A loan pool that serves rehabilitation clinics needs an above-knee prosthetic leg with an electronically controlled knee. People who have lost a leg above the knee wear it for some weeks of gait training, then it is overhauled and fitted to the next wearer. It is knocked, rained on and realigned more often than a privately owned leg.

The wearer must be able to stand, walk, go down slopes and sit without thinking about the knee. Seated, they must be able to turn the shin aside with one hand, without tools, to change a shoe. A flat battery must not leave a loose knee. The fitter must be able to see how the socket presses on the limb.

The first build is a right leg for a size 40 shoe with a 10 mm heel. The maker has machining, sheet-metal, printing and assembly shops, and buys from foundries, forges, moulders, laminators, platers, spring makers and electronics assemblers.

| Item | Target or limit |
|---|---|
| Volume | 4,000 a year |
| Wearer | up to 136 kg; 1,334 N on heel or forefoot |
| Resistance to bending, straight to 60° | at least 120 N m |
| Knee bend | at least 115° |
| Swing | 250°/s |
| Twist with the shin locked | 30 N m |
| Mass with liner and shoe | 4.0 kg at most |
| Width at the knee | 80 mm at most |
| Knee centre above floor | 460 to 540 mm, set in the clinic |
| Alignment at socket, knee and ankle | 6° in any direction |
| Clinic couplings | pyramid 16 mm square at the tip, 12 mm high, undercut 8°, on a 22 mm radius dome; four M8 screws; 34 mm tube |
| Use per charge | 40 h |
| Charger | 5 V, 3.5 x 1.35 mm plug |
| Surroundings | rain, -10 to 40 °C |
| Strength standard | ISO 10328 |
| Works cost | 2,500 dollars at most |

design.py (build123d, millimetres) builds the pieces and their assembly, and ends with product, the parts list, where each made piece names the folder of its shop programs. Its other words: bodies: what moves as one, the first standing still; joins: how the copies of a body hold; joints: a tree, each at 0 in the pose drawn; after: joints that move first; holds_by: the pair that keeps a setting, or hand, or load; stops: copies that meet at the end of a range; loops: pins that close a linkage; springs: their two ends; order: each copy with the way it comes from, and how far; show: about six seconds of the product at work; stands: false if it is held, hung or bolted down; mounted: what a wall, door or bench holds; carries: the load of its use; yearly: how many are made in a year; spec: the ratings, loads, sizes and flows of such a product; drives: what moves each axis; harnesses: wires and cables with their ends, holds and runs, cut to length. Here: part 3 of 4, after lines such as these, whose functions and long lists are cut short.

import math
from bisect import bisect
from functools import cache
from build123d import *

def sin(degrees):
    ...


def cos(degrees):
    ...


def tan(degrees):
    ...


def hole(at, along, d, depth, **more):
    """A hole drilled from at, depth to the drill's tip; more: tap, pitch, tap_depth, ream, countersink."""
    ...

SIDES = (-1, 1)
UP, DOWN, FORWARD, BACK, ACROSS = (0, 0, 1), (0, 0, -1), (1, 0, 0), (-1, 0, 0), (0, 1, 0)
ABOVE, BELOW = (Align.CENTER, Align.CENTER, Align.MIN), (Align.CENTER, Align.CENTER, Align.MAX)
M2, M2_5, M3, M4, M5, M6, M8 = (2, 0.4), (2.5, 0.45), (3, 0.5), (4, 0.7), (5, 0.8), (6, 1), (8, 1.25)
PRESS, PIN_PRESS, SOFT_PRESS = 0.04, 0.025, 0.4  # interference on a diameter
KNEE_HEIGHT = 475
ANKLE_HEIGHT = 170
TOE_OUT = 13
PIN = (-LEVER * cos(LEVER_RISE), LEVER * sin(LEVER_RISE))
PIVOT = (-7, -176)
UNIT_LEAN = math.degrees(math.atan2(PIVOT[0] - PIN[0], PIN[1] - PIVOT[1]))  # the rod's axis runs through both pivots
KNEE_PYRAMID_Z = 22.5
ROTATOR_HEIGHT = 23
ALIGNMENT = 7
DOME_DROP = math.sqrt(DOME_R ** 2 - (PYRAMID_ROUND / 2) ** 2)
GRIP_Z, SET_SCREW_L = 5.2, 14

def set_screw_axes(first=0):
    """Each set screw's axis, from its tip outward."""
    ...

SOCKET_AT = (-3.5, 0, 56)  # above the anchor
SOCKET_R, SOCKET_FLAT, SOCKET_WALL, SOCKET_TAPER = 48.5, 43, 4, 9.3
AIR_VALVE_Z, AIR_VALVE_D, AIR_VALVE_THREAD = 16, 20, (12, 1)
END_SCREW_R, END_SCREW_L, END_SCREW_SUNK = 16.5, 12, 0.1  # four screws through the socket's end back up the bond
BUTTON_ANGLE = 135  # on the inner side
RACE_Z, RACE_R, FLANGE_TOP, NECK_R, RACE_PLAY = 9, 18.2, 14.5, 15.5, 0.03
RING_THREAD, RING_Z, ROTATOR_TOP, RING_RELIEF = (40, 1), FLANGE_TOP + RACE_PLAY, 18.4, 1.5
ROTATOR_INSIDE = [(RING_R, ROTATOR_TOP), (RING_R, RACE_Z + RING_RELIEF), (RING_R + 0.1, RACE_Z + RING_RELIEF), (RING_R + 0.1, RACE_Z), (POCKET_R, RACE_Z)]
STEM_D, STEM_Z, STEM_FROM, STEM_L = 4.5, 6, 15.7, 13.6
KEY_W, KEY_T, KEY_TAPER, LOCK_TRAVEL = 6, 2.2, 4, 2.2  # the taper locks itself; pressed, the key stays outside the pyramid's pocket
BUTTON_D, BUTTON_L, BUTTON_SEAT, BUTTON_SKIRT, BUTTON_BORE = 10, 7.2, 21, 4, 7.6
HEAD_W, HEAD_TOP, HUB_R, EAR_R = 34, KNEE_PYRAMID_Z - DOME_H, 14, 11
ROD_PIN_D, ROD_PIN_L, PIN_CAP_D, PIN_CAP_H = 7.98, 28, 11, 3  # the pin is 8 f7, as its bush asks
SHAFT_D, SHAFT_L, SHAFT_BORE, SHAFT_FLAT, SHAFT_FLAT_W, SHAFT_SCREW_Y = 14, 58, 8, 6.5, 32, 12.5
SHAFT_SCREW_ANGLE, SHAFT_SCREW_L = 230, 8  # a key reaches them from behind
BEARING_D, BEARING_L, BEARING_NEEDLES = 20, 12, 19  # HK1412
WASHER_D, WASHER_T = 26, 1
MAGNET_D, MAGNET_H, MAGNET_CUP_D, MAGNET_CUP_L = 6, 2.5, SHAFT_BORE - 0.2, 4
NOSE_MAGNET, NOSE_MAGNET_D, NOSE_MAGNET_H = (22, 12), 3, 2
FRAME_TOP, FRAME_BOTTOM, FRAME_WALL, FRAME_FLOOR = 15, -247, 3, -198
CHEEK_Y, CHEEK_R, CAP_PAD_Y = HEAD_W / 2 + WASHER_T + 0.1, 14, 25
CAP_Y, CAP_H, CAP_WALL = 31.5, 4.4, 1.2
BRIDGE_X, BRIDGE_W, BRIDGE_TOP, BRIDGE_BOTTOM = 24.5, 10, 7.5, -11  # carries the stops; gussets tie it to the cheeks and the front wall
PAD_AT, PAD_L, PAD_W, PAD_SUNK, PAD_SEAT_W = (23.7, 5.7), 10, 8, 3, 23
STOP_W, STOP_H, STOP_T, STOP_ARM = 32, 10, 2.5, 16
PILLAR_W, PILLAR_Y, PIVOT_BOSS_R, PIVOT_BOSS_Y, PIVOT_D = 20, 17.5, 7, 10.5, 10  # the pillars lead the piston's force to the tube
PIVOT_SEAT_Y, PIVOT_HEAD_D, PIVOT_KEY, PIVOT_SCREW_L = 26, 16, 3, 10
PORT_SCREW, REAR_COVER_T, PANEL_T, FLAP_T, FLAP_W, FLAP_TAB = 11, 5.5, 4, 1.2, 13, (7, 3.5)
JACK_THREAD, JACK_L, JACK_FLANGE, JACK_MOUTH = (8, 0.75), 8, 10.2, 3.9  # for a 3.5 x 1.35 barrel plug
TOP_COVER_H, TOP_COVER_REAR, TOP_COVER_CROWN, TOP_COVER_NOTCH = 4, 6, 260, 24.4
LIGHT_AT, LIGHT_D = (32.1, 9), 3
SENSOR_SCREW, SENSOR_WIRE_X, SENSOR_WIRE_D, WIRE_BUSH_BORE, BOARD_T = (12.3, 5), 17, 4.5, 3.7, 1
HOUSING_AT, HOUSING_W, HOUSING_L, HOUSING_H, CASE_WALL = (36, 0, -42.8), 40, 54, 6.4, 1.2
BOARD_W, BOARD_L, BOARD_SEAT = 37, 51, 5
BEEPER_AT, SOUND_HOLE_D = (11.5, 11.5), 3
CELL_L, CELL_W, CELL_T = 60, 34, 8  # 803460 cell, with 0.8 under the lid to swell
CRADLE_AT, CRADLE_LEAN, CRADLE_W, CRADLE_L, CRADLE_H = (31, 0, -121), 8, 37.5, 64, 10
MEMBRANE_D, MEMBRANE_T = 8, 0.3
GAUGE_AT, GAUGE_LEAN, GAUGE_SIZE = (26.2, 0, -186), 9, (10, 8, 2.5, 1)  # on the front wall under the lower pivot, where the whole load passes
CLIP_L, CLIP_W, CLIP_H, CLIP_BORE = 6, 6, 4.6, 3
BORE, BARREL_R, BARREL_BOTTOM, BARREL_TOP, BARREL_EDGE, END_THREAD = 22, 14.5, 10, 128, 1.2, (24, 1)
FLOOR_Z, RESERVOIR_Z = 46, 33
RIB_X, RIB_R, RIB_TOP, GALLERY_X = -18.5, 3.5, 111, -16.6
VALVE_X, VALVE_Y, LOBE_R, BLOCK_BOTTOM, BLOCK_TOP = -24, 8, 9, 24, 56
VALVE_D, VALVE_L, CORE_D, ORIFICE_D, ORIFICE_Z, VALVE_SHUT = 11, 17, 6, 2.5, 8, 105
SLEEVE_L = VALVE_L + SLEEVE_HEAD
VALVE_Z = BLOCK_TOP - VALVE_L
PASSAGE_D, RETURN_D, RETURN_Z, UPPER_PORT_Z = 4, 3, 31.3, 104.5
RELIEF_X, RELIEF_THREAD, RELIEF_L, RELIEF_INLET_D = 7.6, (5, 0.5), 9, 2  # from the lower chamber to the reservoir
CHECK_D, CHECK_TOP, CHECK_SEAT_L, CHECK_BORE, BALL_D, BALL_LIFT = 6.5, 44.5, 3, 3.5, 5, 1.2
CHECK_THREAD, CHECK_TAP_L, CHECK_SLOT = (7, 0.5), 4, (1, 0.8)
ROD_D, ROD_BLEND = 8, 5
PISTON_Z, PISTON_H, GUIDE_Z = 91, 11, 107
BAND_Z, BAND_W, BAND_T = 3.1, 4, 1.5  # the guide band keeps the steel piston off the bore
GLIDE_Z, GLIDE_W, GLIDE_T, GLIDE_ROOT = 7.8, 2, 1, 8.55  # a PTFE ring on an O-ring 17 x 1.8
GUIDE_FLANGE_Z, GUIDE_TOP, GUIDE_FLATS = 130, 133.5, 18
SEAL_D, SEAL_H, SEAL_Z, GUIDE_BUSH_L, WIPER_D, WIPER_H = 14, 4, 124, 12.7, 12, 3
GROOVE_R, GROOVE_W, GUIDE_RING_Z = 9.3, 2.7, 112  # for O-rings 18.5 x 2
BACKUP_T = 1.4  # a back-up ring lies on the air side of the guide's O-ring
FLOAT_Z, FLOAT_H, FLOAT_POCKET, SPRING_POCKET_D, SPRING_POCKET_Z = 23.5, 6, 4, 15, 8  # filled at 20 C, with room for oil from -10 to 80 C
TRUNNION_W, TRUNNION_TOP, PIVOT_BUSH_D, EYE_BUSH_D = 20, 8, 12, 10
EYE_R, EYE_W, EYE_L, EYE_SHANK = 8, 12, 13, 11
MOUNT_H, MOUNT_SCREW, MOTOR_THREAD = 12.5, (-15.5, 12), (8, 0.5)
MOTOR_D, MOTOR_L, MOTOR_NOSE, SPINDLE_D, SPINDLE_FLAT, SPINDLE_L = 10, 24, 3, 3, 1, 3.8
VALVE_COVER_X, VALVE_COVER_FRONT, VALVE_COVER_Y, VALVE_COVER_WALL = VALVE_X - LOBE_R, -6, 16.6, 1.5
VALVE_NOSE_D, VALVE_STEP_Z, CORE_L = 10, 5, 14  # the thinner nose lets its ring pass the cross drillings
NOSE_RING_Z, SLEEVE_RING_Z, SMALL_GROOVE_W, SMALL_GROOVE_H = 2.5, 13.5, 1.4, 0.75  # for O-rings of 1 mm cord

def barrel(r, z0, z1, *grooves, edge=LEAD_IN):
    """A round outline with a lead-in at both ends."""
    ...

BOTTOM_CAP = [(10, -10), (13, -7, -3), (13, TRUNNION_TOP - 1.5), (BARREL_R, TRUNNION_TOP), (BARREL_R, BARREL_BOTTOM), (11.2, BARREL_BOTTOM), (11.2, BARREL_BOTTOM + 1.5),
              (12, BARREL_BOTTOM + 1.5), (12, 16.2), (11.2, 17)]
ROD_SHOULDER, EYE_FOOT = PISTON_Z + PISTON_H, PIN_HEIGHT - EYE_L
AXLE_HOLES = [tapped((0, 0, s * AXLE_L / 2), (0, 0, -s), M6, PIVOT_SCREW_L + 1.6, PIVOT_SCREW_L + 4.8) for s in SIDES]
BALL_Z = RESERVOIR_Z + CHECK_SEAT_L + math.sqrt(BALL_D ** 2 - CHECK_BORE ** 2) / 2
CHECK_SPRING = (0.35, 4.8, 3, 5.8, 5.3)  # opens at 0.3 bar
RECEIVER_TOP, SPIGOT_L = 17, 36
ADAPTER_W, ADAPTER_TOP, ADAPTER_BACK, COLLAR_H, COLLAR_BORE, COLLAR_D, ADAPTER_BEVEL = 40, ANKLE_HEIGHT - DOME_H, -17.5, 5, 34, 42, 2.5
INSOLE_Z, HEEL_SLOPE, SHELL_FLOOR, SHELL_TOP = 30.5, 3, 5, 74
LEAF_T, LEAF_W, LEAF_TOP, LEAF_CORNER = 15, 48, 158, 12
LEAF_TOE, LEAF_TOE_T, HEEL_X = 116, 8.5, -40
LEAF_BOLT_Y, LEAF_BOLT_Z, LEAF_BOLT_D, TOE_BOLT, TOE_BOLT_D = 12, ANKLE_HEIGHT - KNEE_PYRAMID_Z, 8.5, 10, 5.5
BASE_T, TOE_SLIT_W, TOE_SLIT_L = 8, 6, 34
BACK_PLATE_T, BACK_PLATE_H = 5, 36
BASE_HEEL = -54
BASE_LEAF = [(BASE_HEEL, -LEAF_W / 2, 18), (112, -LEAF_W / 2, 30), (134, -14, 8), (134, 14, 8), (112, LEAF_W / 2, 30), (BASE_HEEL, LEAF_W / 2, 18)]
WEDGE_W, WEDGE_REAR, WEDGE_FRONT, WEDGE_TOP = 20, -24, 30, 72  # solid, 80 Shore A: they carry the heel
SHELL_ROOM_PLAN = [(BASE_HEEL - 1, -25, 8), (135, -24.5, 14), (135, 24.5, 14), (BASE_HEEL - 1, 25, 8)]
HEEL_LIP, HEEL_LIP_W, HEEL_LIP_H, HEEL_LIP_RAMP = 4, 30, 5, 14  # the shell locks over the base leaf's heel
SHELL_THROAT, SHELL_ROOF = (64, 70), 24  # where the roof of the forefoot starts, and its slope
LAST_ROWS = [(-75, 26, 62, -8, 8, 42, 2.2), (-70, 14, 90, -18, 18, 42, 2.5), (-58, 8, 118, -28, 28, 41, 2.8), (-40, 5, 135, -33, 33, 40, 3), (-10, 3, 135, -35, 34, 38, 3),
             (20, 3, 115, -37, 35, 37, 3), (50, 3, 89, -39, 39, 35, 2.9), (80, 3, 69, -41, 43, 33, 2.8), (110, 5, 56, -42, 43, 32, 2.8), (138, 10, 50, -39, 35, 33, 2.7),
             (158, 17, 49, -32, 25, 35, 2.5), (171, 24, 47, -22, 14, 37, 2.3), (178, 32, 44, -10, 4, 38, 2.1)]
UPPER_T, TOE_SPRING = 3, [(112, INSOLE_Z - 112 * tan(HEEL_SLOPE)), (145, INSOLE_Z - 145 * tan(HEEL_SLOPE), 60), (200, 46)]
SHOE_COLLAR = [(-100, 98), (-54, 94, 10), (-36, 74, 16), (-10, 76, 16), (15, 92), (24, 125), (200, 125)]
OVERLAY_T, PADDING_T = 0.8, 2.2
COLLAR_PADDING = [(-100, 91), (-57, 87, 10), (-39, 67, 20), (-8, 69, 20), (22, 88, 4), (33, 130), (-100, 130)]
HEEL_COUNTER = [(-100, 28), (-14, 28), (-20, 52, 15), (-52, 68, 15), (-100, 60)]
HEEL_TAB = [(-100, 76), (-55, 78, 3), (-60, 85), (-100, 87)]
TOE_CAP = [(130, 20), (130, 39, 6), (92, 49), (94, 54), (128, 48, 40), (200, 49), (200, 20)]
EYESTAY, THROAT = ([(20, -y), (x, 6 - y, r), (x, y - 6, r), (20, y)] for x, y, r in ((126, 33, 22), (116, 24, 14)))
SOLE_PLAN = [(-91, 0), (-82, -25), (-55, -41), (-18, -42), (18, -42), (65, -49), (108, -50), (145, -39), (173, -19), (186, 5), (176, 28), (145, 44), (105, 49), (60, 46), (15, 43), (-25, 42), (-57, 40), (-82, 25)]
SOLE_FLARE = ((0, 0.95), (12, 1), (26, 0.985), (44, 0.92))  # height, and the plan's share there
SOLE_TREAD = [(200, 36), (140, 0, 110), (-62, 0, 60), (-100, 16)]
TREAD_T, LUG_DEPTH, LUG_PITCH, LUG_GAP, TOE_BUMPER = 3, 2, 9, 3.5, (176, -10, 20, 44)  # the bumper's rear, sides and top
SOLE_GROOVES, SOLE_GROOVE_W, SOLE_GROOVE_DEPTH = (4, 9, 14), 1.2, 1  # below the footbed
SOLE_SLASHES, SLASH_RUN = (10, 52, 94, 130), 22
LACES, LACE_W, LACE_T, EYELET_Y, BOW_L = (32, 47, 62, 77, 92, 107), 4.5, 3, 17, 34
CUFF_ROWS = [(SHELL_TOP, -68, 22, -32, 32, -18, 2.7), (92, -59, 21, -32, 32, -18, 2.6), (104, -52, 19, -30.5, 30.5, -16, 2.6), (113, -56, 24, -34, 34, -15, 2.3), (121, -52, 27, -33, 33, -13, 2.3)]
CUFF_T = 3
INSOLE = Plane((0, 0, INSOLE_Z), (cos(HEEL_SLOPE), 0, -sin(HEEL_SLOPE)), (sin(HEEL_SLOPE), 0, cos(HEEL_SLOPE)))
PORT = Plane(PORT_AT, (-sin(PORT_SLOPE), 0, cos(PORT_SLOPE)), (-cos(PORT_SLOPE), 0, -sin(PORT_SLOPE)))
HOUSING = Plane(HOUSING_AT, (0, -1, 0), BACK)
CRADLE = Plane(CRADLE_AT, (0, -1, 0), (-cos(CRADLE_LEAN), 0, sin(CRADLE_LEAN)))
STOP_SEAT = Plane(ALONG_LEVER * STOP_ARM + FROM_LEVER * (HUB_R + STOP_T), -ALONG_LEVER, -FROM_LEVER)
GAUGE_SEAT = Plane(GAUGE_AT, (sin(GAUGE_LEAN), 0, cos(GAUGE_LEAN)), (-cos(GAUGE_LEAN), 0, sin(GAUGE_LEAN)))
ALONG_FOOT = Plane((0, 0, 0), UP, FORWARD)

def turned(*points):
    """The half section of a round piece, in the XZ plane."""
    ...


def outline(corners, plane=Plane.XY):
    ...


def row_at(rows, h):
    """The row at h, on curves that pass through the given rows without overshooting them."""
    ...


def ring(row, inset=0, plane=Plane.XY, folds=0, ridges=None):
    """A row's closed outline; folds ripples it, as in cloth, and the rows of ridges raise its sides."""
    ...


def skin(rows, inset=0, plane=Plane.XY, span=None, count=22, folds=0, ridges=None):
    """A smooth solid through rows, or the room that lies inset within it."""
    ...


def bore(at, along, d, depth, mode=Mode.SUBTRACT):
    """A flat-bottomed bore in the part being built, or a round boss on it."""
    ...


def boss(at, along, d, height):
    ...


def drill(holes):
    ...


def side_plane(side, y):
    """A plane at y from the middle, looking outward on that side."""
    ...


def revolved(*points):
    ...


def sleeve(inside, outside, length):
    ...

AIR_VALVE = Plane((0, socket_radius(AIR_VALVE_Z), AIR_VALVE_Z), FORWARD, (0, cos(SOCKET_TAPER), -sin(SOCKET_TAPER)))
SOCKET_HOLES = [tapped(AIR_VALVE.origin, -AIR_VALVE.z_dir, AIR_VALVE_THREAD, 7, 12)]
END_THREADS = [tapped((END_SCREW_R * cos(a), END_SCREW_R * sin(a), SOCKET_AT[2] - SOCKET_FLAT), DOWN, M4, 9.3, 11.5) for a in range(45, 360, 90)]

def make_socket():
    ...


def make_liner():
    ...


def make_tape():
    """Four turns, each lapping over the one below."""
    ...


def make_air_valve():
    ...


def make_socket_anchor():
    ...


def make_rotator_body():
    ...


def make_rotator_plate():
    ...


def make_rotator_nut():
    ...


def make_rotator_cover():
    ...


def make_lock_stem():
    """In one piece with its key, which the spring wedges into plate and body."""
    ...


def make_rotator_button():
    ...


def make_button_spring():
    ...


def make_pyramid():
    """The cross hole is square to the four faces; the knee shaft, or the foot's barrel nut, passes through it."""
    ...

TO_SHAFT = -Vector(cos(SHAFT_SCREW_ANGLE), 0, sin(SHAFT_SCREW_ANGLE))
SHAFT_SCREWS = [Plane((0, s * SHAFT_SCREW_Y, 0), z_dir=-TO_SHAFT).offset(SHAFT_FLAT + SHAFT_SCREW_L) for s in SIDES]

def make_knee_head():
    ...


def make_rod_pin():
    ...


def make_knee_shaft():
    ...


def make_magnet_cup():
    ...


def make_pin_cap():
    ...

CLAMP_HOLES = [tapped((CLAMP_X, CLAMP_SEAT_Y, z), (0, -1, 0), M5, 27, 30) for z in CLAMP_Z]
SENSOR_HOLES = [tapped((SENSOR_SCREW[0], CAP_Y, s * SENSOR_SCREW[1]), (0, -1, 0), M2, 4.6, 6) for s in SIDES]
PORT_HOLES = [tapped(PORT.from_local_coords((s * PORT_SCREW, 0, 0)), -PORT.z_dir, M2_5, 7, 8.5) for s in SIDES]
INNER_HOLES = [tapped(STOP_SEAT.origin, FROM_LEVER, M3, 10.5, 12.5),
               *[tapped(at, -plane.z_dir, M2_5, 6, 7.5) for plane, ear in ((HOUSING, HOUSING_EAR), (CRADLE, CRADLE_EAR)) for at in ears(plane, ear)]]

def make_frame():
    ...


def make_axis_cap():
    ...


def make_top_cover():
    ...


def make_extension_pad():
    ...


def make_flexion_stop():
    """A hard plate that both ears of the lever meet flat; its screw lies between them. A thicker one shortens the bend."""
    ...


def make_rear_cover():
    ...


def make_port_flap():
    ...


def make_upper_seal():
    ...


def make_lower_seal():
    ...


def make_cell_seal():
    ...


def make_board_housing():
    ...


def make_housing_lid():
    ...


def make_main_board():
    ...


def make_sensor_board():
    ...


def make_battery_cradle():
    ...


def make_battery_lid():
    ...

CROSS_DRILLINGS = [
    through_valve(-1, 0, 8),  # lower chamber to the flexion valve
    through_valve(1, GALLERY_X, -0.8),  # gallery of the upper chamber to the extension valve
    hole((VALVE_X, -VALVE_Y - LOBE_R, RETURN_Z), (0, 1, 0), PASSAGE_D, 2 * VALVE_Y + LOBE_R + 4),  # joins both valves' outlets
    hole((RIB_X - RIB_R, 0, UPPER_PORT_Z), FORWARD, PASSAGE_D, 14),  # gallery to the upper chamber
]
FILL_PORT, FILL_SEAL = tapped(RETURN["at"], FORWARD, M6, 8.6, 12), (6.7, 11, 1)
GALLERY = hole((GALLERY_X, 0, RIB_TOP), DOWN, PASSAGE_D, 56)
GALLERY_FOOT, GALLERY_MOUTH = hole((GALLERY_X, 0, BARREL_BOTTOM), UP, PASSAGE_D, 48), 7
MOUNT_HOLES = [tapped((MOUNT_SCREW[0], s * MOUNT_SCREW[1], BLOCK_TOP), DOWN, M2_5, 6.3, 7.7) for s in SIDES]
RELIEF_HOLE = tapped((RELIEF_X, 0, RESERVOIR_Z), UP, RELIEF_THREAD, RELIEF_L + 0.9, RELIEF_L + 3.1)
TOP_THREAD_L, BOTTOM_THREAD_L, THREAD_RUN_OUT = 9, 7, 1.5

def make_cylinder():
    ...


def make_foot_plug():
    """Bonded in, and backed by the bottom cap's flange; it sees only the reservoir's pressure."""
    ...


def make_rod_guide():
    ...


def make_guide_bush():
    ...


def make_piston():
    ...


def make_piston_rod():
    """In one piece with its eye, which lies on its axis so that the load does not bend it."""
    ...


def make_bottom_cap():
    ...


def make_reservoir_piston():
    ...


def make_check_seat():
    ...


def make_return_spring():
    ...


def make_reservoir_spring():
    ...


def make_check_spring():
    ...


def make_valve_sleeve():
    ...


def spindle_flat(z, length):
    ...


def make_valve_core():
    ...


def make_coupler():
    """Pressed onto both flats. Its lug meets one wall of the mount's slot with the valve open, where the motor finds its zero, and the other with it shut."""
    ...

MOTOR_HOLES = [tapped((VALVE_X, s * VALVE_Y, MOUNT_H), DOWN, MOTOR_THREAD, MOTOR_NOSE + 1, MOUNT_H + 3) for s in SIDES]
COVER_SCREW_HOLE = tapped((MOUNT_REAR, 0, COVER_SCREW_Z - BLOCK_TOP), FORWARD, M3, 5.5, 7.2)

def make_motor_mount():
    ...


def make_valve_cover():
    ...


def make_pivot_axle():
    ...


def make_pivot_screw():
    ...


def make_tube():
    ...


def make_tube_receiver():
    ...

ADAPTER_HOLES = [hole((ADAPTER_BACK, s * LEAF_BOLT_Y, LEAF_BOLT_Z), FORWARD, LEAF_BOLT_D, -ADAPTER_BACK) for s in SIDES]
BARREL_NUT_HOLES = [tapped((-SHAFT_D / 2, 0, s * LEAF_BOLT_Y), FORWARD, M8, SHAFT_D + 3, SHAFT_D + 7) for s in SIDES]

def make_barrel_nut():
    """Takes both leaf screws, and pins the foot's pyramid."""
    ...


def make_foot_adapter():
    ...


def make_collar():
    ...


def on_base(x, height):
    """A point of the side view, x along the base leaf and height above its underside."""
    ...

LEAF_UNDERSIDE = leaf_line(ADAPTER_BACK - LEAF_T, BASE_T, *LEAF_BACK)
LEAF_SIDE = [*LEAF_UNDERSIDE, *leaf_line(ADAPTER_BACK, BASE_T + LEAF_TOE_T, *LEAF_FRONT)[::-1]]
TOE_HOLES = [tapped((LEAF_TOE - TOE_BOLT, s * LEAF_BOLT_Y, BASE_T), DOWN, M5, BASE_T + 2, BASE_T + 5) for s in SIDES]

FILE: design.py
LEAF_HOLES = [*[hole(h["at"], BACK, LEAF_BOLT_D, LEAF_T + 4) for h in ADAPTER_HOLES],
              *[hole(INSOLE.offset(SHELL_FLOOR).from_local_coords(h["at"]), INSOLE.z_dir, TOE_BOLT_D, LEAF_TOE_T + 3) for h in TOE_HOLES]]


def make_main_leaf():
    """Tapered to the toe, so that the wearer's weight on the forefoot bends it to 105 MPa at most."""
    with BuildPart() as leaf:
        extrude(outline(LEAF_SIDE, Plane.XZ), LEAF_W / 2, both=True)
        fillet(leaf.edges().filter_by(lambda e: min(abs(e.length - t) for t in (LEAF_T, LEAF_TOE_T)) < 0.01), LEAF_CORNER)
        with BuildSketch(INSOLE):
            with Locations((LEAF_TOE, 0)):
                SlotOverall(2 * TOE_SLIT_L, TOE_SLIT_W)
        extrude(amount=3 * LEAF_T, mode=Mode.SUBTRACT)
        drill(LEAF_HOLES)
    return leaf.part


def make_base_leaf():
    with BuildPart() as base:
        extrude(outline(BASE_LEAF), BASE_T)
        drill(TOE_HOLES)
    return base.part


BACK_PLATE_HOLES = [hole((0, s * LEAF_BOLT_Y, BACK_PLATE_T), DOWN, 9, 9, countersink=2.24 * M8[0]) for s in SIDES]
BACK_PLATE = [(x, y, LEAF_CORNER) for x, ys in ((LEAF_TOP - LEAF_BOLT_Z, SIDES), (LEAF_TOP - LEAF_BOLT_Z - BACK_PLATE_H, SIDES[::-1])) for y in (s * LEAF_W / 2 for s in ys)]


def make_back_plate():
    with BuildPart() as plate:
        extrude(outline(BACK_PLATE), BACK_PLATE_T)
        drill(BACK_PLATE_HOLES)
    return plate.part


def make_heel_wedge():
    floor = [on_base(x, BASE_T) for x in (WEDGE_REAR, WEDGE_FRONT)]
    with BuildPart() as wedge:
        extrude(outline([*floor, (floor[1][0], WEDGE_TOP), (WEDGE_REAR + 12, WEDGE_TOP)], Plane.XZ), WEDGE_W / 2, both=True)
        extrude(outline([*LEAF_UNDERSIDE, (LEAF_TOE, LEAF_TOP)], Plane.XZ), WEDGE_W, both=True, mode=Mode.SUBTRACT)
    return wedge.part


FOOTBED = [(-100, INSOLE_Z + 100 * tan(HEEL_SLOPE)), *TOE_SPRING[1:]]


def between(lower, upper):
    """Keeps what lies between two lines of the side view."""
    extrude(outline([*lower, *upper[::-1]], Plane.XZ), 100, both=True, mode=Mode.INTERSECT)


@cache
def shoe_form(gap):
    """The foot's form, grown by gap."""
    heel, toe = LAST_ROWS[0][0], LAST_ROWS[-1][0]
    rows = [(x + gap * (2 * (x - heel) / (toe - heel) - 1), *rest) for x, *rest in LAST_ROWS]
    places = [(heel + toe) / 2 - ((toe - heel) / 2 + gap) * cos(a) for a in range(0, 181, 5)]
    return Solid.make_loft([ring(row_at(rows, x), -gap, ALONG_FOOT) for x in places])


@cache
def shell_form():
    with BuildPart() as form:
        add(shoe_form(0))
        between(FOOTBED, [(-100, SHELL_TOP), (200, SHELL_TOP)])
    return form.part


def shell_room():
    x, z = SHELL_THROAT
    roof = [(-100, z + 50), (x + 50 * tan(SHELL_ROOF), z + 50), (x, z), (x + 100, z - 100 * tan(SHELL_ROOF))]
    lip = [(-HEEL_LIP, 0), (HEEL_LIP, 0), (HEEL_LIP, HEEL_LIP_H), (-HEEL_LIP, HEEL_LIP_H + HEEL_LIP_RAMP)]
    with BuildPart() as room:
        extrude(outline(SHELL_ROOM_PLAN, INSOLE.offset(SHELL_FLOOR)), SHELL_TOP, taper=-HEEL_SLOPE - 0.5)
        between([(-100, 0), (200, 0)], roof)
        extrude(outline([on_base(BASE_HEEL + x, BASE_T + 0.3 + z) for x, z in lip], Plane.XZ), HEEL_LIP_W / 2, both=True, mode=Mode.SUBTRACT)
    return room.part


def make_foot_shell():
    form, room = shell_form(), shell_room()
    with BuildPart() as shell:
        add(form)
        add(room, mode=Mode.SUBTRACT)
    return shell.part


# ---------------------------------------------------------------- Sock and shoe

def make_sock():
    with BuildPart() as sock:
        add(skin(CUFF_ROWS, count=9, folds=0.05))
        add(skin(CUFF_ROWS, CUFF_T, count=9, folds=0.05), mode=Mode.SUBTRACT)
    return sock.part


def shoe_layer(thickness, *panels):
    """The shoe's form, grown by a layer where those panels lie."""
    return [solid for panel in panels for solid in (shoe_form(UPPER_T + thickness) & panel).solids()]


def make_shoe_upper():
    counter, tab, cap, padding = (extrude(outline(side, Plane.XZ), 100, both=True) for side in (HEEL_COUNTER, HEEL_TAB, TOE_CAP, COLLAR_PADDING))
    eyestay = extrude(Pos(0, 0, 54.5) * (outline(EYESTAY) - outline(THROAT)), 100)
    layers = shoe_layer(OVERLAY_T, counter, tab, cap, eyestay) + shoe_layer(PADDING_T, padding)
    with BuildPart() as upper:
        add(shoe_form(UPPER_T))
        for layer in layers:
            add(layer)
        between(FOOTBED, SHOE_COLLAR)
        add(shoe_form(0.5), mode=Mode.SUBTRACT)
    return upper.part


def make_shoe_lace():
    """A flat lace, crossed between the eyelets and tied in a bow with two loose ends."""
    with BuildSketch() as bow:
        SlotOverall(BOW_L, 3 * LACE_W)
        SlotOverall(BOW_L - 2 * LACE_W, LACE_W, mode=Mode.SUBTRACT)
    with BuildPart() as lace:
        with BuildSketch(Plane.XY.offset(TOE_SPRING[-1][1])):
            for upper, lower in zip(LACES, LACES[1:]):
                for s in SIDES:
                    SlotCenterPoint(((upper + lower) / 2, 0), (lower, s * EYELET_Y), LACE_W)
            with Locations(*[Pos(LACES[0] - 2, 0) * Rot(0, 0, 65 * s) * Pos(BOW_L / 2, 0) for s in SIDES]):
                add(bow.sketch)
            for s in SIDES:
                SlotCenterPoint(((LACES[0] + LACES[-1]) / 2, s * 5), (LACES[0], 0), LACE_W - 1)
        extrude(amount=100)
        add(shoe_form(UPPER_T + LACE_T), mode=Mode.INTERSECT)
        add(shoe_form(UPPER_T), mode=Mode.SUBTRACT)
    return lace.part


def sole_form(inset=0):
    middle, half = (SOLE_PLAN[0][0] + max(x for x, _ in SOLE_PLAN)) / 2, max(y for _, y in SOLE_PLAN)
    plan = [(x - inset * (x - middle) / (middle - SOLE_PLAN[0][0]), y - inset * y / half) for x, y in SOLE_PLAN]
    with BuildPart() as form:
        for z, share in SOLE_FLARE:
            with BuildSketch(Plane.XY.offset(z)):
                with BuildLine():
                    Spline(*[(3 * middle + (x - 3 * middle) * (1 + share) / 2, y * share) for x, y in plan], periodic=True)
                make_face()
        loft()
    return form.part


def raised(line, by):
    return [(x, z + by, *corner) for x, z, *corner in line]


def make_shoe_sole():
    """The foam midsole, with grooves along its side and slashes across them."""
    form, core = sole_form(), sole_form(SOLE_GROOVE_DEPTH)
    with BuildSketch() as grooves:
        for z in SOLE_GROOVES:
            add(outline([*raised(FOOTBED, -z), *raised(FOOTBED, -z - SOLE_GROOVE_W)[::-1]]))
        for x in SOLE_SLASHES:
            add(outline([(x, 0), (x + SOLE_GROOVE_W, 0), (x + SLASH_RUN + SOLE_GROOVE_W, 40), (x + SLASH_RUN, 40)]))
    with BuildPart() as sole:
        add(form)
        extrude(Plane.XZ * grooves.sketch, 100, both=True, mode=Mode.SUBTRACT)
        add(core)
        between(raised(SOLE_TREAD[::-1], TREAD_T), FOOTBED)
    return sole.part


def make_shoe_tread():
    """The rubber outsole with its lugs; it wraps up over the toe."""
    form, rim, (rear, inner, outer, top) = sole_form(), sole_form(-OVERLAY_T), TOE_BUMPER
    with BuildPart() as bumper:
        add(rim)
        add(form, mode=Mode.SUBTRACT)
        extrude(outline([(rear, inner), (200, inner), (200, outer), (rear, outer)]), top, mode=Mode.INTERSECT)
        between(raised(SOLE_TREAD[::-1], LUG_DEPTH), [(-100, top), (200, top)])
    with BuildPart() as tread:
        add(rim)
        between(SOLE_TREAD[::-1], raised(SOLE_TREAD[::-1], TREAD_T))
        with BuildPart(mode=Mode.SUBTRACT):
            with Locations(*[(x, 0, 0) for x in range(LACES[1], rear, LUG_PITCH)]):
                Box(LUG_GAP, 200, 100)
            between([(-100, -10), (200, -10)], raised(SOLE_TREAD[::-1], LUG_DEPTH))
        add(bumper.part)
    return tread.part


# ---------------------------------------------------------------- Standard parts and bought units

def key_socket(z, key, depth):
    corners = [(key / 2 / cos(30) * cos(a), key / 2 / cos(30) * sin(a)) for a in range(0, 360, 60)]
    extrude(outline(corners, Plane.XY.offset(z)), -depth, mode=Mode.SUBTRACT)


def screw(d, length, key, *head):
    """A socket screw; head is its head's outline, from the shank to the top."""
    with BuildPart() as part:
        revolve(turned((0, -length), (0.38 * d, -length), (d / 2, 0.12 * d - length), *head, (0, head[-1][1])), Axis.Z)
        key_socket(head[-1][1], key, 0.55 * key if len(head) > 1 else key)
    return part.part


def make_cap_screw(d, length, head, key):
    return screw(d, length, key, (d / 2, 0), (head / 2, 0), (head / 2, 0.9 * d), (head / 2 - 0.1 * d, d))


def make_button_screw(d, length, key):
    return screw(d, length, key, (d / 2, 0), (0.95 * d, 0), (0.95 * d, 0.08 * d), (0.42 * d, 0.55 * d, -d))


def make_countersunk_screw(d, length, key):
    return screw(d, length, key, (d / 2, -0.62 * d), (1.12 * d, 0))


def make_set_screw(d, length):
    return screw(d, length, d / 2, (d / 2, 0))


def make_relief_valve():
    """A cartridge whose thin head seals on the reservoir's roof."""
    d = RELIEF_THREAD[0]
    return screw(d, RELIEF_L, d / 2, (d / 2, 0), (3.2, 0), (3.2, 1.2))


def make_pin(d, length, edge=0.3):
    return revolved((0, 0), *barrel(d / 2, 0, length, edge=edge), (0, length))


def make_plug(d, length):
    """An expander plug, as set in its hole."""
    return make_pin(d + PIN_PRESS, length)


def make_o_ring(inside, cord):
    with BuildPart() as part:
        Torus((inside + cord) / 2, cord / 2)
    return part.part


def make_check_ball():
    with BuildPart() as ball:
        Sphere(BALL_D / 2)
    return ball.part


def make_bearing_cup():
    with BuildPart() as cup:
        Cylinder(BEARING_D / 2, BEARING_L)
        fillet(cup.edges().filter_by(GeomType.CIRCLE), 0.8)
        Cylinder(BEARING_D / 2 - 1, BEARING_L - 2, mode=Mode.SUBTRACT)
        Cylinder(SHAFT_D / 2 + 0.4, BEARING_L, mode=Mode.SUBTRACT)
    return cup.part


def make_bearing_needles():
    with BuildPart() as needles:
        Cylinder(SHAFT_D / 2 + 1.5, BEARING_L - 2.2)
        Cylinder(SHAFT_D / 2 + 0.6, BEARING_L, mode=Mode.SUBTRACT)
        with PolarLocations(SHAFT_D / 2 + 1, BEARING_NEEDLES):
            Cylinder(0.99, BEARING_L - 3.4)
    return needles.part


def make_rod_seal():
    inner, outer = ROD_D / 2, SEAL_D / 2
    middle = (inner + outer) / 2
    return revolved((inner + 0.1, 0), (outer - 0.1, 0), (outer + 0.2, 0.8 * SEAL_H), (middle + 0.6, SEAL_H), (middle, SEAL_H / 2), (middle - 0.6, SEAL_H), (inner - 0.2, 0.8 * SEAL_H))


def make_valve_motor():
    with BuildPart() as motor:
        Cylinder(MOTOR_D / 2, MOTOR_L, align=ABOVE)
        chamfer(motor.edges().sort_by(Axis.Z)[-1], 0.5)
        boss((0, 0, 0), DOWN, MOTOR_THREAD[0], MOTOR_NOSE)
        bore((0, 0, -MOTOR_NOSE), UP, SPINDLE_D + 0.06, 2 * MOTOR_NOSE)
    return motor.part


def make_motor_shaft():
    with BuildPart() as shaft:
        boss((0, 0, -MOTOR_NOSE - SPINDLE_L), UP, SPINDLE_D, SPINDLE_L + 2 * MOTOR_NOSE - 0.05)
        spindle_flat(-MOTOR_NOSE - SPINDLE_L, SPINDLE_L)
    return shaft.part


def block(length, width, height, radius):
    with BuildPart() as part:
        with BuildSketch():
            RectangleRounded(length, width, radius)
        extrude(amount=height)
    return part.part


def make_battery():
    with BuildPart() as cell:
        Box(CELL_W, CELL_L, CELL_T, align=ABOVE)
        fillet(cell.edges().filter_by(Axis.Y), 3)
    return cell.part


def make_charging_socket():
    with BuildPart() as jack:
        Cylinder(JACK_FLANGE / 2, REAR_COVER_T - PANEL_T, align=ABOVE)
        boss((0, 0, 0), DOWN, JACK_THREAD[0], JACK_L)
        bore((0, 0, 1 - JACK_L), UP, JACK_MOUTH, 2 * JACK_L)
        boss((0, 0, -JACK_L), UP, 1.3, JACK_L - 0.5)
        with Locations(*[(0, s * 2, -JACK_L) for s in SIDES]):
            Box(1.6, 0.3, 2, align=BELOW)
    return jack.part


def make_socket_nut():
    with BuildPart() as nut:
        with BuildSketch():
            RegularPolygon(5, 6, major_radius=False)
            Circle(JACK_THREAD[0] / 2, mode=Mode.SUBTRACT)
        extrude(amount=-2)
    return nut.part


def make_cable_clip():
    with BuildPart() as clip:
        Box(CLIP_L, CLIP_W, CLIP_H, align=ABOVE)
        fillet(clip.edges().filter_by(Axis.X).group_by(Axis.Z)[-1], 2)
        bore((-CLIP_L / 2, 0, CLIP_H / 2), FORWARD, CLIP_BORE, CLIP_L)
    return clip.part


# ---------------------------------------------------------------- Places

KNEE = Pos(0, 0, KNEE_HEIGHT)
UNIT = KNEE * Pos(PIVOT[0], 0, PIVOT[1]) * Rot(0, -UNIT_LEAN, 0)
KNEE_PYRAMID = KNEE * Pos(0, 0, KNEE_PYRAMID_Z)
ROTATOR = KNEE_PYRAMID * Rot(0, 0, BUTTON_ANGLE)
STEM = ROTATOR * Pos(0, 0, STEM_Z) * Rot(0, 90, 0)
ANCHOR = KNEE_PYRAMID * Pos(0, 0, ROTATOR_HEIGHT)
SOCKET = ANCHOR * Pos(SOCKET_AT)
FOOT = Rot(0, 0, -TOE_OUT)
ANKLE = FOOT * Pos(0, 0, ANKLE_HEIGHT)
BASE = FOOT * INSOLE.offset(SHELL_FLOOR).location
PLATE = FOOT * Plane((ADAPTER_BACK - LEAF_T, 0, LEAF_BOLT_Z), UP, BACK).location
CASE, CELL, CHARGER = KNEE * HOUSING.location, KNEE * CRADLE.location, KNEE * PORT.location
VALVES = [UNIT * Pos(VALVE_X, s * VALVE_Y, VALVE_Z) for s in SIDES]
CHECKS = [UNIT * Pos(x, 0, 0) for x in (GALLERY_X, 0)]
RECEIVERS = {"socket": ANCHOR, "knee": KNEE_PYRAMID, "foot": ANKLE}
SET_SCREWS = [place * Plane(a.position + a.direction * SET_SCREW_L, z_dir=a.direction).location for place in RECEIVERS.values() for a in set_screw_axes()]
FLIP = Rot(0, 180, 0)
FLANK = math.degrees(math.atan2(VALVE_Y, VALVE_X) - math.acos((BARREL_R - LOBE_R) / math.hypot(VALVE_X, VALVE_Y)))  # the way the valve block's side faces
BEARING_Y = CHEEK_Y + 0.2 + BEARING_L / 2
CLIP_Z, OIL_SENSOR_Z, OIL_SENSOR_SIZE = 34, 51, (6, 4, 2.5, 1)
HALL_AT, HALL_SIZE = (NOSE_MAGNET[0], -CHEEK_Y - 1.5, BRIDGE_TOP), (5, 3, 7, 0.5)
LIGHT_FOOT = HOUSING_AT[2] + BOARD_L / 2 + 0.3
LIGHT_L = FRAME_TOP + TOP_COVER_H - LIGHT_FOOT


def across(side, y, at=(0, 0)):
    """A place on an axis that runs across the knee, looking outward."""
    return KNEE * Pos(at[0], 0, at[1]) * side_plane(side, y).location


def over(h, grip=0):
    """The place of a screw that enters hole h through grip of other pieces."""
    return Plane(h["at"], z_dir=-Vector(h["along"])).offset(grip).location


def on_block(side, z):
    out = Vector(cos(FLANK), side * sin(FLANK))
    return UNIT * Plane(out * BARREL_R + Vector(-sin(FLANK), side * cos(FLANK)) * 10 + Vector(0, 0, z), UP, out).location


CLIPS = [*[on_block(s, CLIP_Z) for s in SIDES],
         *[CELL * Plane((-s * (CRADLE_W / 2 - 1.8 * tan(1)), -2, CRADLE_H - 1.8), ACROSS, (-s, 0, -tan(1))).location for s in SIDES]]

if __name__ == "__main__":
    set_screw, shaft_screw, pyramid = make_set_screw(M8[0], SET_SCREW_L), make_set_screw(M4[0], SHAFT_SCREW_L), make_pyramid()
    cup, needles, washer = make_bearing_cup(), make_bearing_needles(), sleeve(SHAFT_D + 0.2, WASHER_D, WASHER_T)
    axis_cap, pin_cap, pad, clip = make_axis_cap(), make_pin_cap(), make_extension_pad(), make_cable_clip()
    pivot_screw, pivot_bush, plug = make_pivot_screw(), sleeve(PIVOT_D + 0.02, PIVOT_BUSH_D, TRUNNION_W / 2), make_plug(PASSAGE_D, 3)
    valve_sleeve, core, coupler, motor, motor_shaft = make_valve_sleeve(), make_valve_core(), make_coupler(), make_valve_motor(), make_motor_shaft()
    seat, ball, check_spring, wedge = make_check_seat(), make_check_ball(), make_check_spring(), make_heel_wedge()
    bore_ring, sleeve_ring, nose_ring, spindle_ring = make_o_ring(18.5, 2), make_o_ring(9.5, 1), make_o_ring(8.5, 1), make_o_ring(3, 1)
    clamp_screw, mount_screw, sensor_screw = make_cap_screw(5, 18, 8.5, 4), make_cap_screw(2.5, 18, 4.5, 2), make_cap_screw(2, 5, 3.8, 1.5)
    case_screw, port_screw, cover_screw, stop_screw = make_button_screw(2.5, 6, 1.5), make_button_screw(2.5, 12, 1.5), make_button_screw(3, 6, 2), make_button_screw(3, 8, 2)
    toe_screw, leaf_screw, end_screw = make_button_screw(5, 16, 3), make_countersunk_screw(8, 40, 5), make_countersunk_screw(4, END_SCREW_L, 2.5)
    assembly = Compound(children=[
        SOCKET * make_socket(),  # Socket-1
        SOCKET * make_liner(),  # Liner-1
        SOCKET * make_tape(),  # Tape-1
        SOCKET * AIR_VALVE.location * make_air_valve(),  # Air valve-1
        ANCHOR * make_socket_anchor(),  # Socket anchor-1
        *[ANCHOR * over(h, SOCKET_WALL - END_SCREW_SUNK) * end_screw for h in END_THREADS],  # End screw
        *[place * set_screw for place in SET_SCREWS[:4]],  # Anchor screw
        *[place * set_screw for place in SET_SCREWS[4:]],  # Set screw
        ROTATOR * make_rotator_plate(),  # Rotator plate-1
        ROTATOR * make_rotator_body(),  # Rotator body-1
        ROTATOR * make_rotator_nut(),  # Rotator nut-1
        ROTATOR * make_rotator_cover(),  # Rotator cover-1
        STEM * Pos(0, 0, STEM_FROM) * make_lock_stem(),  # Lock stem-1
        STEM * Pos(0, 0, BUTTON_SEAT) * make_button_spring(),  # Button spring-1
        STEM * Pos(0, 0, BUTTON_SEAT + LOCK_TRAVEL) * make_rotator_button(),  # Rotator button-1
        *[place * pyramid for place in (KNEE_PYRAMID, ANKLE)],  # Pyramid
        KNEE * make_knee_head(),  # Knee head-1
        KNEE * Plane((0, 0, 0), TO_SHAFT, ACROSS).location * make_knee_shaft(),  # Knee shaft-1
        *[KNEE * place.location * shaft_screw for place in SHAFT_SCREWS],  # Shaft screw
        *[across(s, BEARING_Y) * cup for s in SIDES],  # Bearing cup
        *[across(s, BEARING_Y) * needles for s in SIDES],  # Bearing needles
        *[across(s, HEAD_W / 2) * washer for s in SIDES],  # Thrust washer
        across(1, SHAFT_L / 2) * make_magnet_cup(),  # Magnet cup-1
        across(1, SHAFT_L / 2 - MAGNET_H) * make_pin(MAGNET_D, MAGNET_H, 0.15),  # Angle magnet-1
        across(-1, HEAD_W / 2 - NOSE_MAGNET_H, NOSE_MAGNET) * make_pin(NOSE_MAGNET_D, NOSE_MAGNET_H, 0.15),  # Nose magnet-1
        across(1, -ROD_PIN_L / 2, PIN) * make_rod_pin(),  # Rod pin-1
        *[across(s, HEAD_W / 2 - PIN_CAP_H, PIN) * pin_cap for s in SIDES],  # Pin cap
        KNEE * make_frame(),  # Frame-1
        *[across(s, CAP_Y) * axis_cap for s in SIDES],  # Axis cap
        KNEE * make_top_cover(),  # Top cover-1
        KNEE * Pos(*LIGHT_AT, LIGHT_FOOT) * make_pin(LIGHT_D, LIGHT_L),  # Light pipe-1
        *[KNEE * Pos(PAD_AT[0], s * PAD_AT[1], BRIDGE_TOP - PAD_SUNK) * pad for s in SIDES],  # Extension pad
        KNEE * STOP_SEAT.location * make_flexion_stop(),  # Flexion stop-1
        KNEE * over(INNER_HOLES[0], STOP_T) * stop_screw,  # Stop screw-1
        KNEE * Pos(HALL_AT) * block(*HALL_SIZE),  # Extension sensor-1
        across(1, CAP_Y + BOARD_T) * Rot(180, 0, 0) * make_sensor_board(),  # Sensor board-1
        *[KNEE * over(h, BOARD_T) * sensor_screw for h in SENSOR_HOLES],  # Sensor screw
        across(1, CAP_PAD_Y - 0.5, (SENSOR_WIRE_X, 0)) * sleeve(WIRE_BUSH_BORE, SENSOR_WIRE_D + 2 * PRESS, 6),  # Wire bush-1
        CASE * make_board_housing(),  # Board housing-1
        CASE * Pos(0, 0, BOARD_SEAT + BOARD_T) * FLIP * make_main_board(),  # Main board-1
        CASE * Pos(0, 0, HOUSING_H) * make_housing_lid(),  # Housing lid-1
        CASE * Pos(-BEEPER_AT[0], BEEPER_AT[1], -MEMBRANE_T) * make_pin(MEMBRANE_D, MEMBRANE_T, 0.05),  # Sound membrane-1
        CASE * make_upper_seal(),  # Upper seal-1
        CASE * make_lower_seal(),  # Lower seal-1
        CELL * make_battery_cradle(),  # Battery cradle-1
        CELL * Pos(0, 0, CASE_WALL) * make_battery(),  # Battery-1
        CELL * Pos(0, 0, CRADLE_H) * make_battery_lid(),  # Battery lid-1
        CELL * make_cell_seal(),  # Cell seal-1
        *[KNEE * over(h, CASE_WALL) * case_screw for h in INNER_HOLES[1:]],  # Case screw
        *[place * clip for place in CLIPS],  # Cable clip
        CHARGER * make_rear_cover(),  # Rear cover-1
        CHARGER * Pos(0, 0, PANEL_T) * make_charging_socket(),  # Charging socket-1
        CHARGER * make_socket_nut(),  # Socket nut-1
        CHARGER * Pos(0, 0, REAR_COVER_T) * make_port_flap(),  # Port flap-1
        *[KNEE * over(h, REAR_COVER_T + flap) * port_screw for h, flap in zip(PORT_HOLES, (0, FLAP_T))],  # Port screw
        *[KNEE * over(h) * clamp_screw for h in CLAMP_HOLES],  # Clamp screw
        *[across(s, PIVOT_SEAT_Y, PIVOT) * pivot_screw for s in SIDES],  # Pivot screw
        across(1, 0, PIVOT) * make_pivot_axle(),  # Pivot axle-1
        UNIT * make_cylinder(),  # Cylinder-1
        *[UNIT * over(h, -3.4) * plug for h in CROSS_DRILLINGS],  # Port plug
        UNIT * over(GALLERY, -4) * make_plug(GALLERY["d"], 4),  # Gallery plug-1
        UNIT * Pos(GALLERY_FOOT["at"]) * make_foot_plug(),  # Foot plug-1

        UNIT * over(RELIEF_HOLE) * make_relief_valve(),  # Relief valve-1
        UNIT * over(FILL_PORT) * sleeve(*FILL_SEAL),  # Fill seal-1
        UNIT * over(FILL_PORT, FILL_SEAL[2]) * make_button_screw(6, 8, 4),  # Fill screw-1
        *[place * Pos(0, 0, RESERVOIR_Z) * seat for place in CHECKS],  # Check seat
        *[place * Pos(0, 0, BALL_Z) * ball for place in CHECKS],  # Check ball
        *[place * Pos(0, 0, CHECK_TOP - CHECK_SPRING[4]) * check_spring for place in CHECKS],  # Check spring
        UNIT * Pos(0, 0, FLOAT_Z) * make_reservoir_piston(),  # Reservoir piston-1
        UNIT * Pos(0, 0, SPRING_POCKET_Z) * make_reservoir_spring(),  # Reservoir spring-1
        UNIT * make_bottom_cap(),  # Bottom cap-1
        *[across(s, 0, PIVOT) * pivot_bush for s in SIDES],  # Pivot bush
        UNIT * Pos(0, 0, FLOOR_Z) * make_return_spring(),  # Return spring-1
        UNIT * Pos(0, 0, PISTON_Z) * make_piston(),  # Piston-1
        UNIT * make_piston_rod(),  # Piston rod-1
        UNIT * make_rod_guide(),  # Rod guide-1
        UNIT * Pos(0, 0, GUIDE_Z) * make_guide_bush(),  # Guide bush-1
        UNIT * Pos(0, 0, SEAL_Z) * FLIP * make_rod_seal(),  # Rod seal-1
        UNIT * Pos(0, 0, GUIDE_TOP - WIPER_H) * sleeve(ROD_D, WIPER_D, WIPER_H),  # Wiper-1
        *[UNIT * Pos(0, 0, z) * bore_ring for z in (GUIDE_RING_Z, FLOAT_Z + FLOAT_H / 2)],  # Bore ring
        UNIT * Pos(0, 0, GUIDE_RING_Z + GROOVE_W / 2) * sleeve(2 * GROOVE_R, BORE, BACKUP_T),  # Back-up ring-1
        UNIT * Pos(0, 0, PISTON_Z + GLIDE_Z) * make_o_ring(17, 1.8),  # Piston ring-1
        UNIT * Pos(0, 0, PISTON_Z + GLIDE_Z - GLIDE_W / 2) * sleeve(BORE - 2 * GLIDE_T, BORE, GLIDE_W),  # Piston seal-1
        UNIT * Pos(0, 0, PISTON_Z + BAND_Z - BAND_W / 2) * sleeve(BORE - 2 * BAND_T, BORE - 0.04, BAND_W),  # Guide band-1
        across(1, -EYE_W / 2, PIN) * sleeve(ROD_PIN_D + 0.04, EYE_BUSH_D, EYE_W),  # Eye bush-1
        *[place * valve_sleeve for place in VALVES],  # Valve sleeve
        *[place * Pos(0, 0, SLEEVE_RING_Z) * sleeve_ring for place in VALVES],  # Sleeve ring
        *[place * Pos(0, 0, NOSE_RING_Z) * nose_ring for place in VALVES],  # Nose ring
        *[place * core for place in VALVES],  # Valve core
        *[place * Pos(0, 0, CORE_L + SMALL_GROOVE_W / 2) * spindle_ring for place in VALVES],  # Spindle ring
        UNIT * Pos(0, 0, BLOCK_TOP) * make_motor_mount(),  # Motor mount-1
        *[UNIT * over(h, MOUNT_H) * mount_screw for h in MOUNT_HOLES],  # Mount screw
        *[place * Pos(0, 0, SLEEVE_L + 0.2) * coupler for place in VALVES],  # Coupler
        *[place * Pos(0, 0, VALVE_L + MOUNT_H) * motor for place in VALVES],  # Valve motor
        *[place * Pos(0, 0, VALVE_L + MOUNT_H) * motor_shaft for place in VALVES],  # Motor shaft
        UNIT * make_valve_cover(),  # Valve cover-1
        UNIT * Pos(0, 0, BLOCK_TOP) * over(COVER_SCREW_HOLE, VALVE_COVER_WALL) * cover_screw,  # Cover screw-1
        on_block(1, OIL_SENSOR_Z) * block(*OIL_SENSOR_SIZE),  # Oil sensor-1
        KNEE * GAUGE_SEAT.location * block(*GAUGE_SIZE),  # Load gauge-1
        Pos(0, 0, ANKLE_HEIGHT + RECEIVER_TOP) * make_tube(),  # Tube-1
        ANKLE * make_tube_receiver(),  # Tube receiver-1
        FOOT * make_foot_adapter(),  # Foot adapter-1
        FOOT * Pos(0, 0, LEAF_BOLT_Z) * side_plane(1, 0).location * make_barrel_nut(),  # Barrel nut-1
        FOOT * Pos(0, 0, ADAPTER_TOP - COLLAR_H) * make_collar(),  # Collar-1
        FOOT * make_main_leaf(),  # Main leaf-1
        BASE * make_base_leaf(),  # Base leaf-1
        PLATE * make_back_plate(),  # Back plate-1
        *[PLATE * over(h) * leaf_screw for h in BACK_PLATE_HOLES],  # Leaf screw
        *[BASE * over(h, LEAF_TOE_T) * toe_screw for h in TOE_HOLES],  # Toe screw
        *[FOOT * Pos(0, s * LEAF_BOLT_Y, 0) * wedge for s in SIDES],  # Heel wedge
        FOOT * make_foot_shell(),  # Foot shell-1
        FOOT * make_sock(),  # Sock-1
        FOOT * make_shoe_upper(),  # Shoe upper-1
        FOOT * make_shoe_lace(),  # Shoe lace-1
        FOOT * make_shoe_sole(),  # Shoe sole-1
        FOOT * make_shoe_tread(),  # Shoe tread-1
    ])


# ---------------------------------------------------------------- Product

def point(place, x=0, y=0, z=0):
    return list((place * Pos(x, y, z)).position)


def way(place, x=0, y=0, z=0):
    return list((place * Pos(x, y, z)).position - place.position)


def copies(name, count=2):
    return [f"{name}-{k + 1}" for k in range(count)]


def made(material, finish, *names, **more):
    return {name: dict(folder=name.lower().replace(" ", "_"), material=material, finish=finish, **more) for name in names}


def unit(name, material, finish, grams, **more):
    return dict(bought=name, material=material, finish=finish, grams=grams, **more)


def thread(size, male, start, end):
    ends = [p if isinstance(p, tuple) else (0, 0, p) for p in (start, end)]
    return {"male": male, "d": size[0], "pitch": size[1], "from": ends[0], "to": ends[1]}


def threads(holes):
    return [thread((h["tap"], h["pitch"]), False, h["at"], tuple(Vector(h["at"]) + Vector(h["along"]) * h["tap_depth"])) for h in holes]


def put(names, start=None, travel=30, **more):
    return {"put": [names] if isinstance(names, str) else names, **({"from": start, "travel": travel} if start else {}), **more}


def from_both_sides(*names, travel=30):
    return [put([f"{name}-{k + 1}" for name in names], (0, s, 0), travel) for k, s in enumerate(SIDES)]


def group(name, *steps):
    return {"group": name, "steps": list(steps)}


def set_screws(receiver):
    """Number and place of a receiver's four screws."""
    first = 4 * list(RECEIVERS).index(receiver)
    return list(enumerate(SET_SCREWS[first:first + 4], first + 1))


SET_SCREW_COPIES = dict(enumerate([*copies("Anchor screw", 4), *copies("Set screw", 8)], 1))


def alignment(receiver, on, moves, screws_in, pyramid):
    """A pyramid tilts on its dome once its four screws are backed off."""
    place, backed_off, out = RECEIVERS[receiver], 1020, 12 * 360
    return [*[{"name": f"set screw {k}", "type": "screw", "on": screws_in, "moves": f"set screw {k}", "at": point(p), "axis": way(p, z=1), "pitch": M8[1], "range": [0, out], "comes_out": True}
              for k, p in set_screws(receiver)],
            {"name": f"{receiver} pyramid", "type": "ball", "on": on, "moves": moves, "at": point(place, z=-DOME_DROP), "axis": UP,
             "range": {"tilt": [-ALIGNMENT, ALIGNMENT], "lean": [-ALIGNMENT, ALIGNMENT], "turn": [-1, 1]},  # no setting, only the play of loose screws
             "after": {f"set screw {k}": backed_off for k, _ in set_screws(receiver)}, "holds_by": [SET_SCREW_COPIES[set_screws(receiver)[0][0]], pyramid]}]


def tighten(receiver):
    return [put(SET_SCREW_COPIES[k], way(p, z=1), 20) for k, p in set_screws(receiver)]


def spring(copy, place, low, high, lower, upper):
    return {"copy": copy, "from": [lower, point(place, z=low)], "to": [upper, point(place, z=high)]}


RISE, SINK, OUT, REARWARD = way(UNIT, z=1), way(UNIT, z=-1), way(STEM, z=1), way(CHARGER, z=1)
WORKS = ("flexion", "extension")
MOTOR = "planetary gear motor 10 mm, 64:1, 3.7 V 0.3 A, 200 rpm, 0.03 N m, with position sensor on the output shaft"
BEARING = "drawn cup needle bearing HK1412, 14 x 20 x 12"
JACK = "DC barrel socket, short, panel 3.5 x 1.35, M8, 5 V 1 A"
SHOE = "running shoe, right, size 40"

PIECES = {
    **made("PETG", "clear", "Socket", threads=threads(SOCKET_HOLES)),
    **made("stainless steel 420", "stainless steel", "Socket anchor", "Tube receiver"),
    **made("stainless steel 420", "stainless steel", "Pivot axle", threads=threads(AXLE_HOLES)),
    **made("stainless steel 420", "stainless steel", "Rotator plate", "Lock stem", "Pyramid", "Knee shaft", "Rod pin", "Valve sleeve", "Valve core"),
    **made("stainless steel 420", "stainless steel", "Rotator body", threads=[thread(RING_THREAD, False, ROTATOR_TOP, ROTATOR_INSIDE[1][1])]),
    **made("phosphor bronze", "nickel", "Rotator nut", threads=[thread(RING_THREAD, True, RACE_Z, 18)]),
    **made("stainless steel 303", "stainless steel", "Barrel nut", threads=threads(BARREL_NUT_HOLES)),
    **made("stainless steel 303", "stainless steel", "Check seat", threads=[thread(CHECK_THREAD, True, 0, CHECK_SEAT_L)]),
    **made("stainless steel 303", "stainless steel", "Pivot screw", threads=[thread(M6, True, -1.5, -PIVOT_SCREW_L)]),
    **made("ABS", "#48505a plastic", "Rotator cover"),
    **made("ABS", "#202022 plastic", "Rotator button", "Top cover", "Rear cover", "Magnet cup"),
    **made("TPU", "#202022 plastic", "Axis cap", "Pin cap"),
    **made("PC-ABS V0", "black plastic", "Board housing", "Housing lid", "Battery cradle", "Battery lid"),
    **made("TPU", "black rubber", "Extension pad", "Port flap"),
    **made("acetal (POM)", "black plastic", "Flexion stop"),
    **made("stainless steel 304", "stainless steel", "Button spring"),
    **made("spring steel", "spring steel", "Return spring", "Reservoir spring", "Check spring"),
    **made("aluminium 7075-T6", "aluminium", "Knee head"),
    **made("aluminium A356", "#3d3936 paint", "Frame"),
    **made("aluminium 7075-T6", "aluminium", "Cylinder",
           threads=[thread(END_THREAD, False, BARREL_TOP, BARREL_TOP - TOP_THREAD_L), thread(END_THREAD, False, BARREL_BOTTOM, BARREL_BOTTOM + BOTTOM_THREAD_L),
                    *[thread(CHECK_THREAD, False, (x, 0, RESERVOIR_Z), (x, 0, RESERVOIR_Z + CHECK_TAP_L)) for x in (GALLERY_X, 0)], *threads([RELIEF_HOLE])]),
    **made("aluminium 7075-T6", "aluminium", "Rod guide", threads=[thread(END_THREAD, True, 120, BARREL_TOP - 1.5)]),
    **made("aluminium 7075-T6", "aluminium", "Bottom cap", threads=[thread(END_THREAD, True, BARREL_BOTTOM + 1.5, BOTTOM_CAP[-1][1])]),
    **made("alloy steel 42CrMo4", "steel", "Piston", threads=[thread(M6, False, 0, PISTON_H)]),
    **made("aluminium 6061-T6", "aluminium", "Motor mount", threads=threads(MOTOR_HOLES)),
    **made("aluminium 6061-T6", "aluminium", "Reservoir piston", "Foot plug"),
    **made("alloy steel 42CrMo4", "chrome", "Piston rod", threads=[thread(M6, True, PISTON_Z, ROD_SHOULDER - 1.5)]),
    **made("phosphor bronze", "bronze", "Guide bush"),
    **made("FR4", "green", "Main board", "Sensor board"),
    **made("acetal (POM)", "white plastic", "Coupler"),
    **made("aluminium A380", "aluminium", "Valve cover"),
    **made("aluminium 7075-T6", "aluminium", "Tube"),
    **made("aluminium 7075-T6", "dark grey anodised aluminium", "Foot adapter"),
    **made("aluminium 7075-T6", "#161616 paint", "Main leaf", "Base leaf", "Back plate"),
    **made("TPU", "#d8352a rubber", "Collar"),
    **made("rubber NR", "grey rubber", "Heel wedge"),
    **made("foam", "#d9b79c plastic", "Foot shell"),
    "Liner": unit("silicone liner with three sealing rings, transfemoral, 3 mm", "silicone", "#6b6964 rubber", 280),
    "Tape": unit("clear polyester adhesive tape, 19 mm, as strong as glass cloth tape", "polyester", "clear", 12),
    "Air valve": unit("socket expulsion valve with push button, M12 x 1", "acetal", "white plastic", 3, threads=[thread(AIR_VALVE_THREAD, True, 0, 0.2 - SOCKET_WALL)]),
    "Sock": unit("foot sock of polyethylene fibre", "fabric", "white fabric", 15),
    "Shoe upper": unit(SHOE, "fabric", "black fabric", 95),
    "Shoe lace": unit(SHOE, "fabric", "black fabric", 5),
    "Shoe sole": unit(SHOE, "foam", "white foam", 115),
    "Shoe tread": unit(SHOE, "rubber", "black rubber", 55),
    "Bearing cup": unit(BEARING, "case-hardened sheet steel", "bright steel", 5.8),
    "Bearing needles": unit(BEARING, "bearing steel 100Cr6", "bright steel", 4.7),
    "Thrust washer": unit("ptfe washer 14.2 x 26 x 1", "PTFE", "white plastic", 0.8),
    "Eye bush": unit("wrapped composite bush 8 x 10 x 12", "steel strip with sintered bronze and PTFE lining", "tin-plated steel", 2.5),
    "Pivot bush": unit("wrapped composite bush 10 x 12 x 10", "steel strip with sintered bronze and PTFE lining", "tin-plated steel", 2.5),
    "Rod seal": unit("U-cup rod seal 8 x 14 x 4, polyurethane, 400 bar", "TPU", "blue rubber", 0.4),
    "Wiper": unit("metal-cased rod wiper 8 x 12 x 3", "rubber NBR", "black rubber", 0.6),
    "Port plug": unit("expander sealing plug 4 x 3, 350 bar", "stainless steel", "stainless steel", 0.3),
    "Gallery plug": unit("expander sealing plug 4 x 4, 350 bar", "stainless steel", "stainless steel", 0.4),
    "Relief valve": unit("screw-in hydraulic relief cartridge M5 x 0.5, spring-loaded ball, opens at 210 bar", "stainless steel", "stainless steel", 1,
                         threads=[thread(RELIEF_THREAD, True, 0, -RELIEF_L)]),
    "Piston seal": unit("piston glide ring 22 x 20 x 2, bronze-filled PTFE, 400 bar", "PTFE", "brown plastic", 0.4, flexible=True),
    "Guide band": unit("slit piston guide ring 22 x 19 x 4, bronze-filled PTFE", "PTFE", "brown plastic", 1.2, flexible=True),
    "Back-up ring": unit("scarf-cut PTFE back-up ring 18.6 x 22 x 1.4", "PTFE", "white plastic", 0.3, flexible=True),
    "Fill seal": unit("bonded seal M6, 6.7 x 11 x 1, nitrile, 400 bar", "steel", "zinc steel", 0.4),
    "Valve motor": unit(MOTOR, "steel", "steel", 10, threads=[thread(MOTOR_THREAD, True, 0, -MOTOR_NOSE)]),
    "Motor shaft": unit(MOTOR, "steel", "steel", 0.5),
    "Battery": unit("lithium-ion cell 803460, 3.7 V, 1800 mAh, with protection board, thermistor and leads", "foil pouch, lithium polymer", "silver foil", 36),
    "Charging socket": unit(JACK, "pa6, glass-filled", "black plastic", 0.8, threads=[thread(JACK_THREAD, True, 0, -JACK_L)]),
    "Socket nut": unit(JACK, "brass, nickel-plated", "nickel", 0.6, threads=[thread(JACK_THREAD, False, 0, -2)]),
    "Extension sensor": unit("potted Hall sensor, 3.3 V, with leads", "epoxy", "black plastic", 0.3),
    "Load gauge": unit("potted strain gauge bridge 5 kOhm, 3.3 V, with leads", "epoxy", "amber plastic", 0.4),
    "Oil sensor": unit("potted surface thermistor 10 kOhm, 3.3 V, with leads", "epoxy", "black plastic", 0.1),
    "Sound membrane": unit("self-adhesive water-repellent acoustic mesh 8 mm", "polyester", "white plastic", 0.02),
    **{name: unit("soft polyurethane sealing compound for electronics", "polyurethane rubber", "grey rubber", grams) for name, grams in (("Upper seal", 0.3), ("Lower seal", 0.6), ("Cell seal", 0.3))},
    "Light pipe": unit("rigid light pipe 3 x 36", "PC", "#3c78ff plastic", 0.3),
    "Wire bush": unit("silicone sleeving 4.5 x 3.7, cut to 6", "silicone", "black rubber", 0.05),
    "Cable clip": unit("self-adhesive cable clip 2.8 mm", "PA6", "black plastic", 0.15),
    "Angle magnet": unit("NdFeB magnet 6 x 2.5, diametrally magnetised", "NdFeB", "nickel", 0.5),
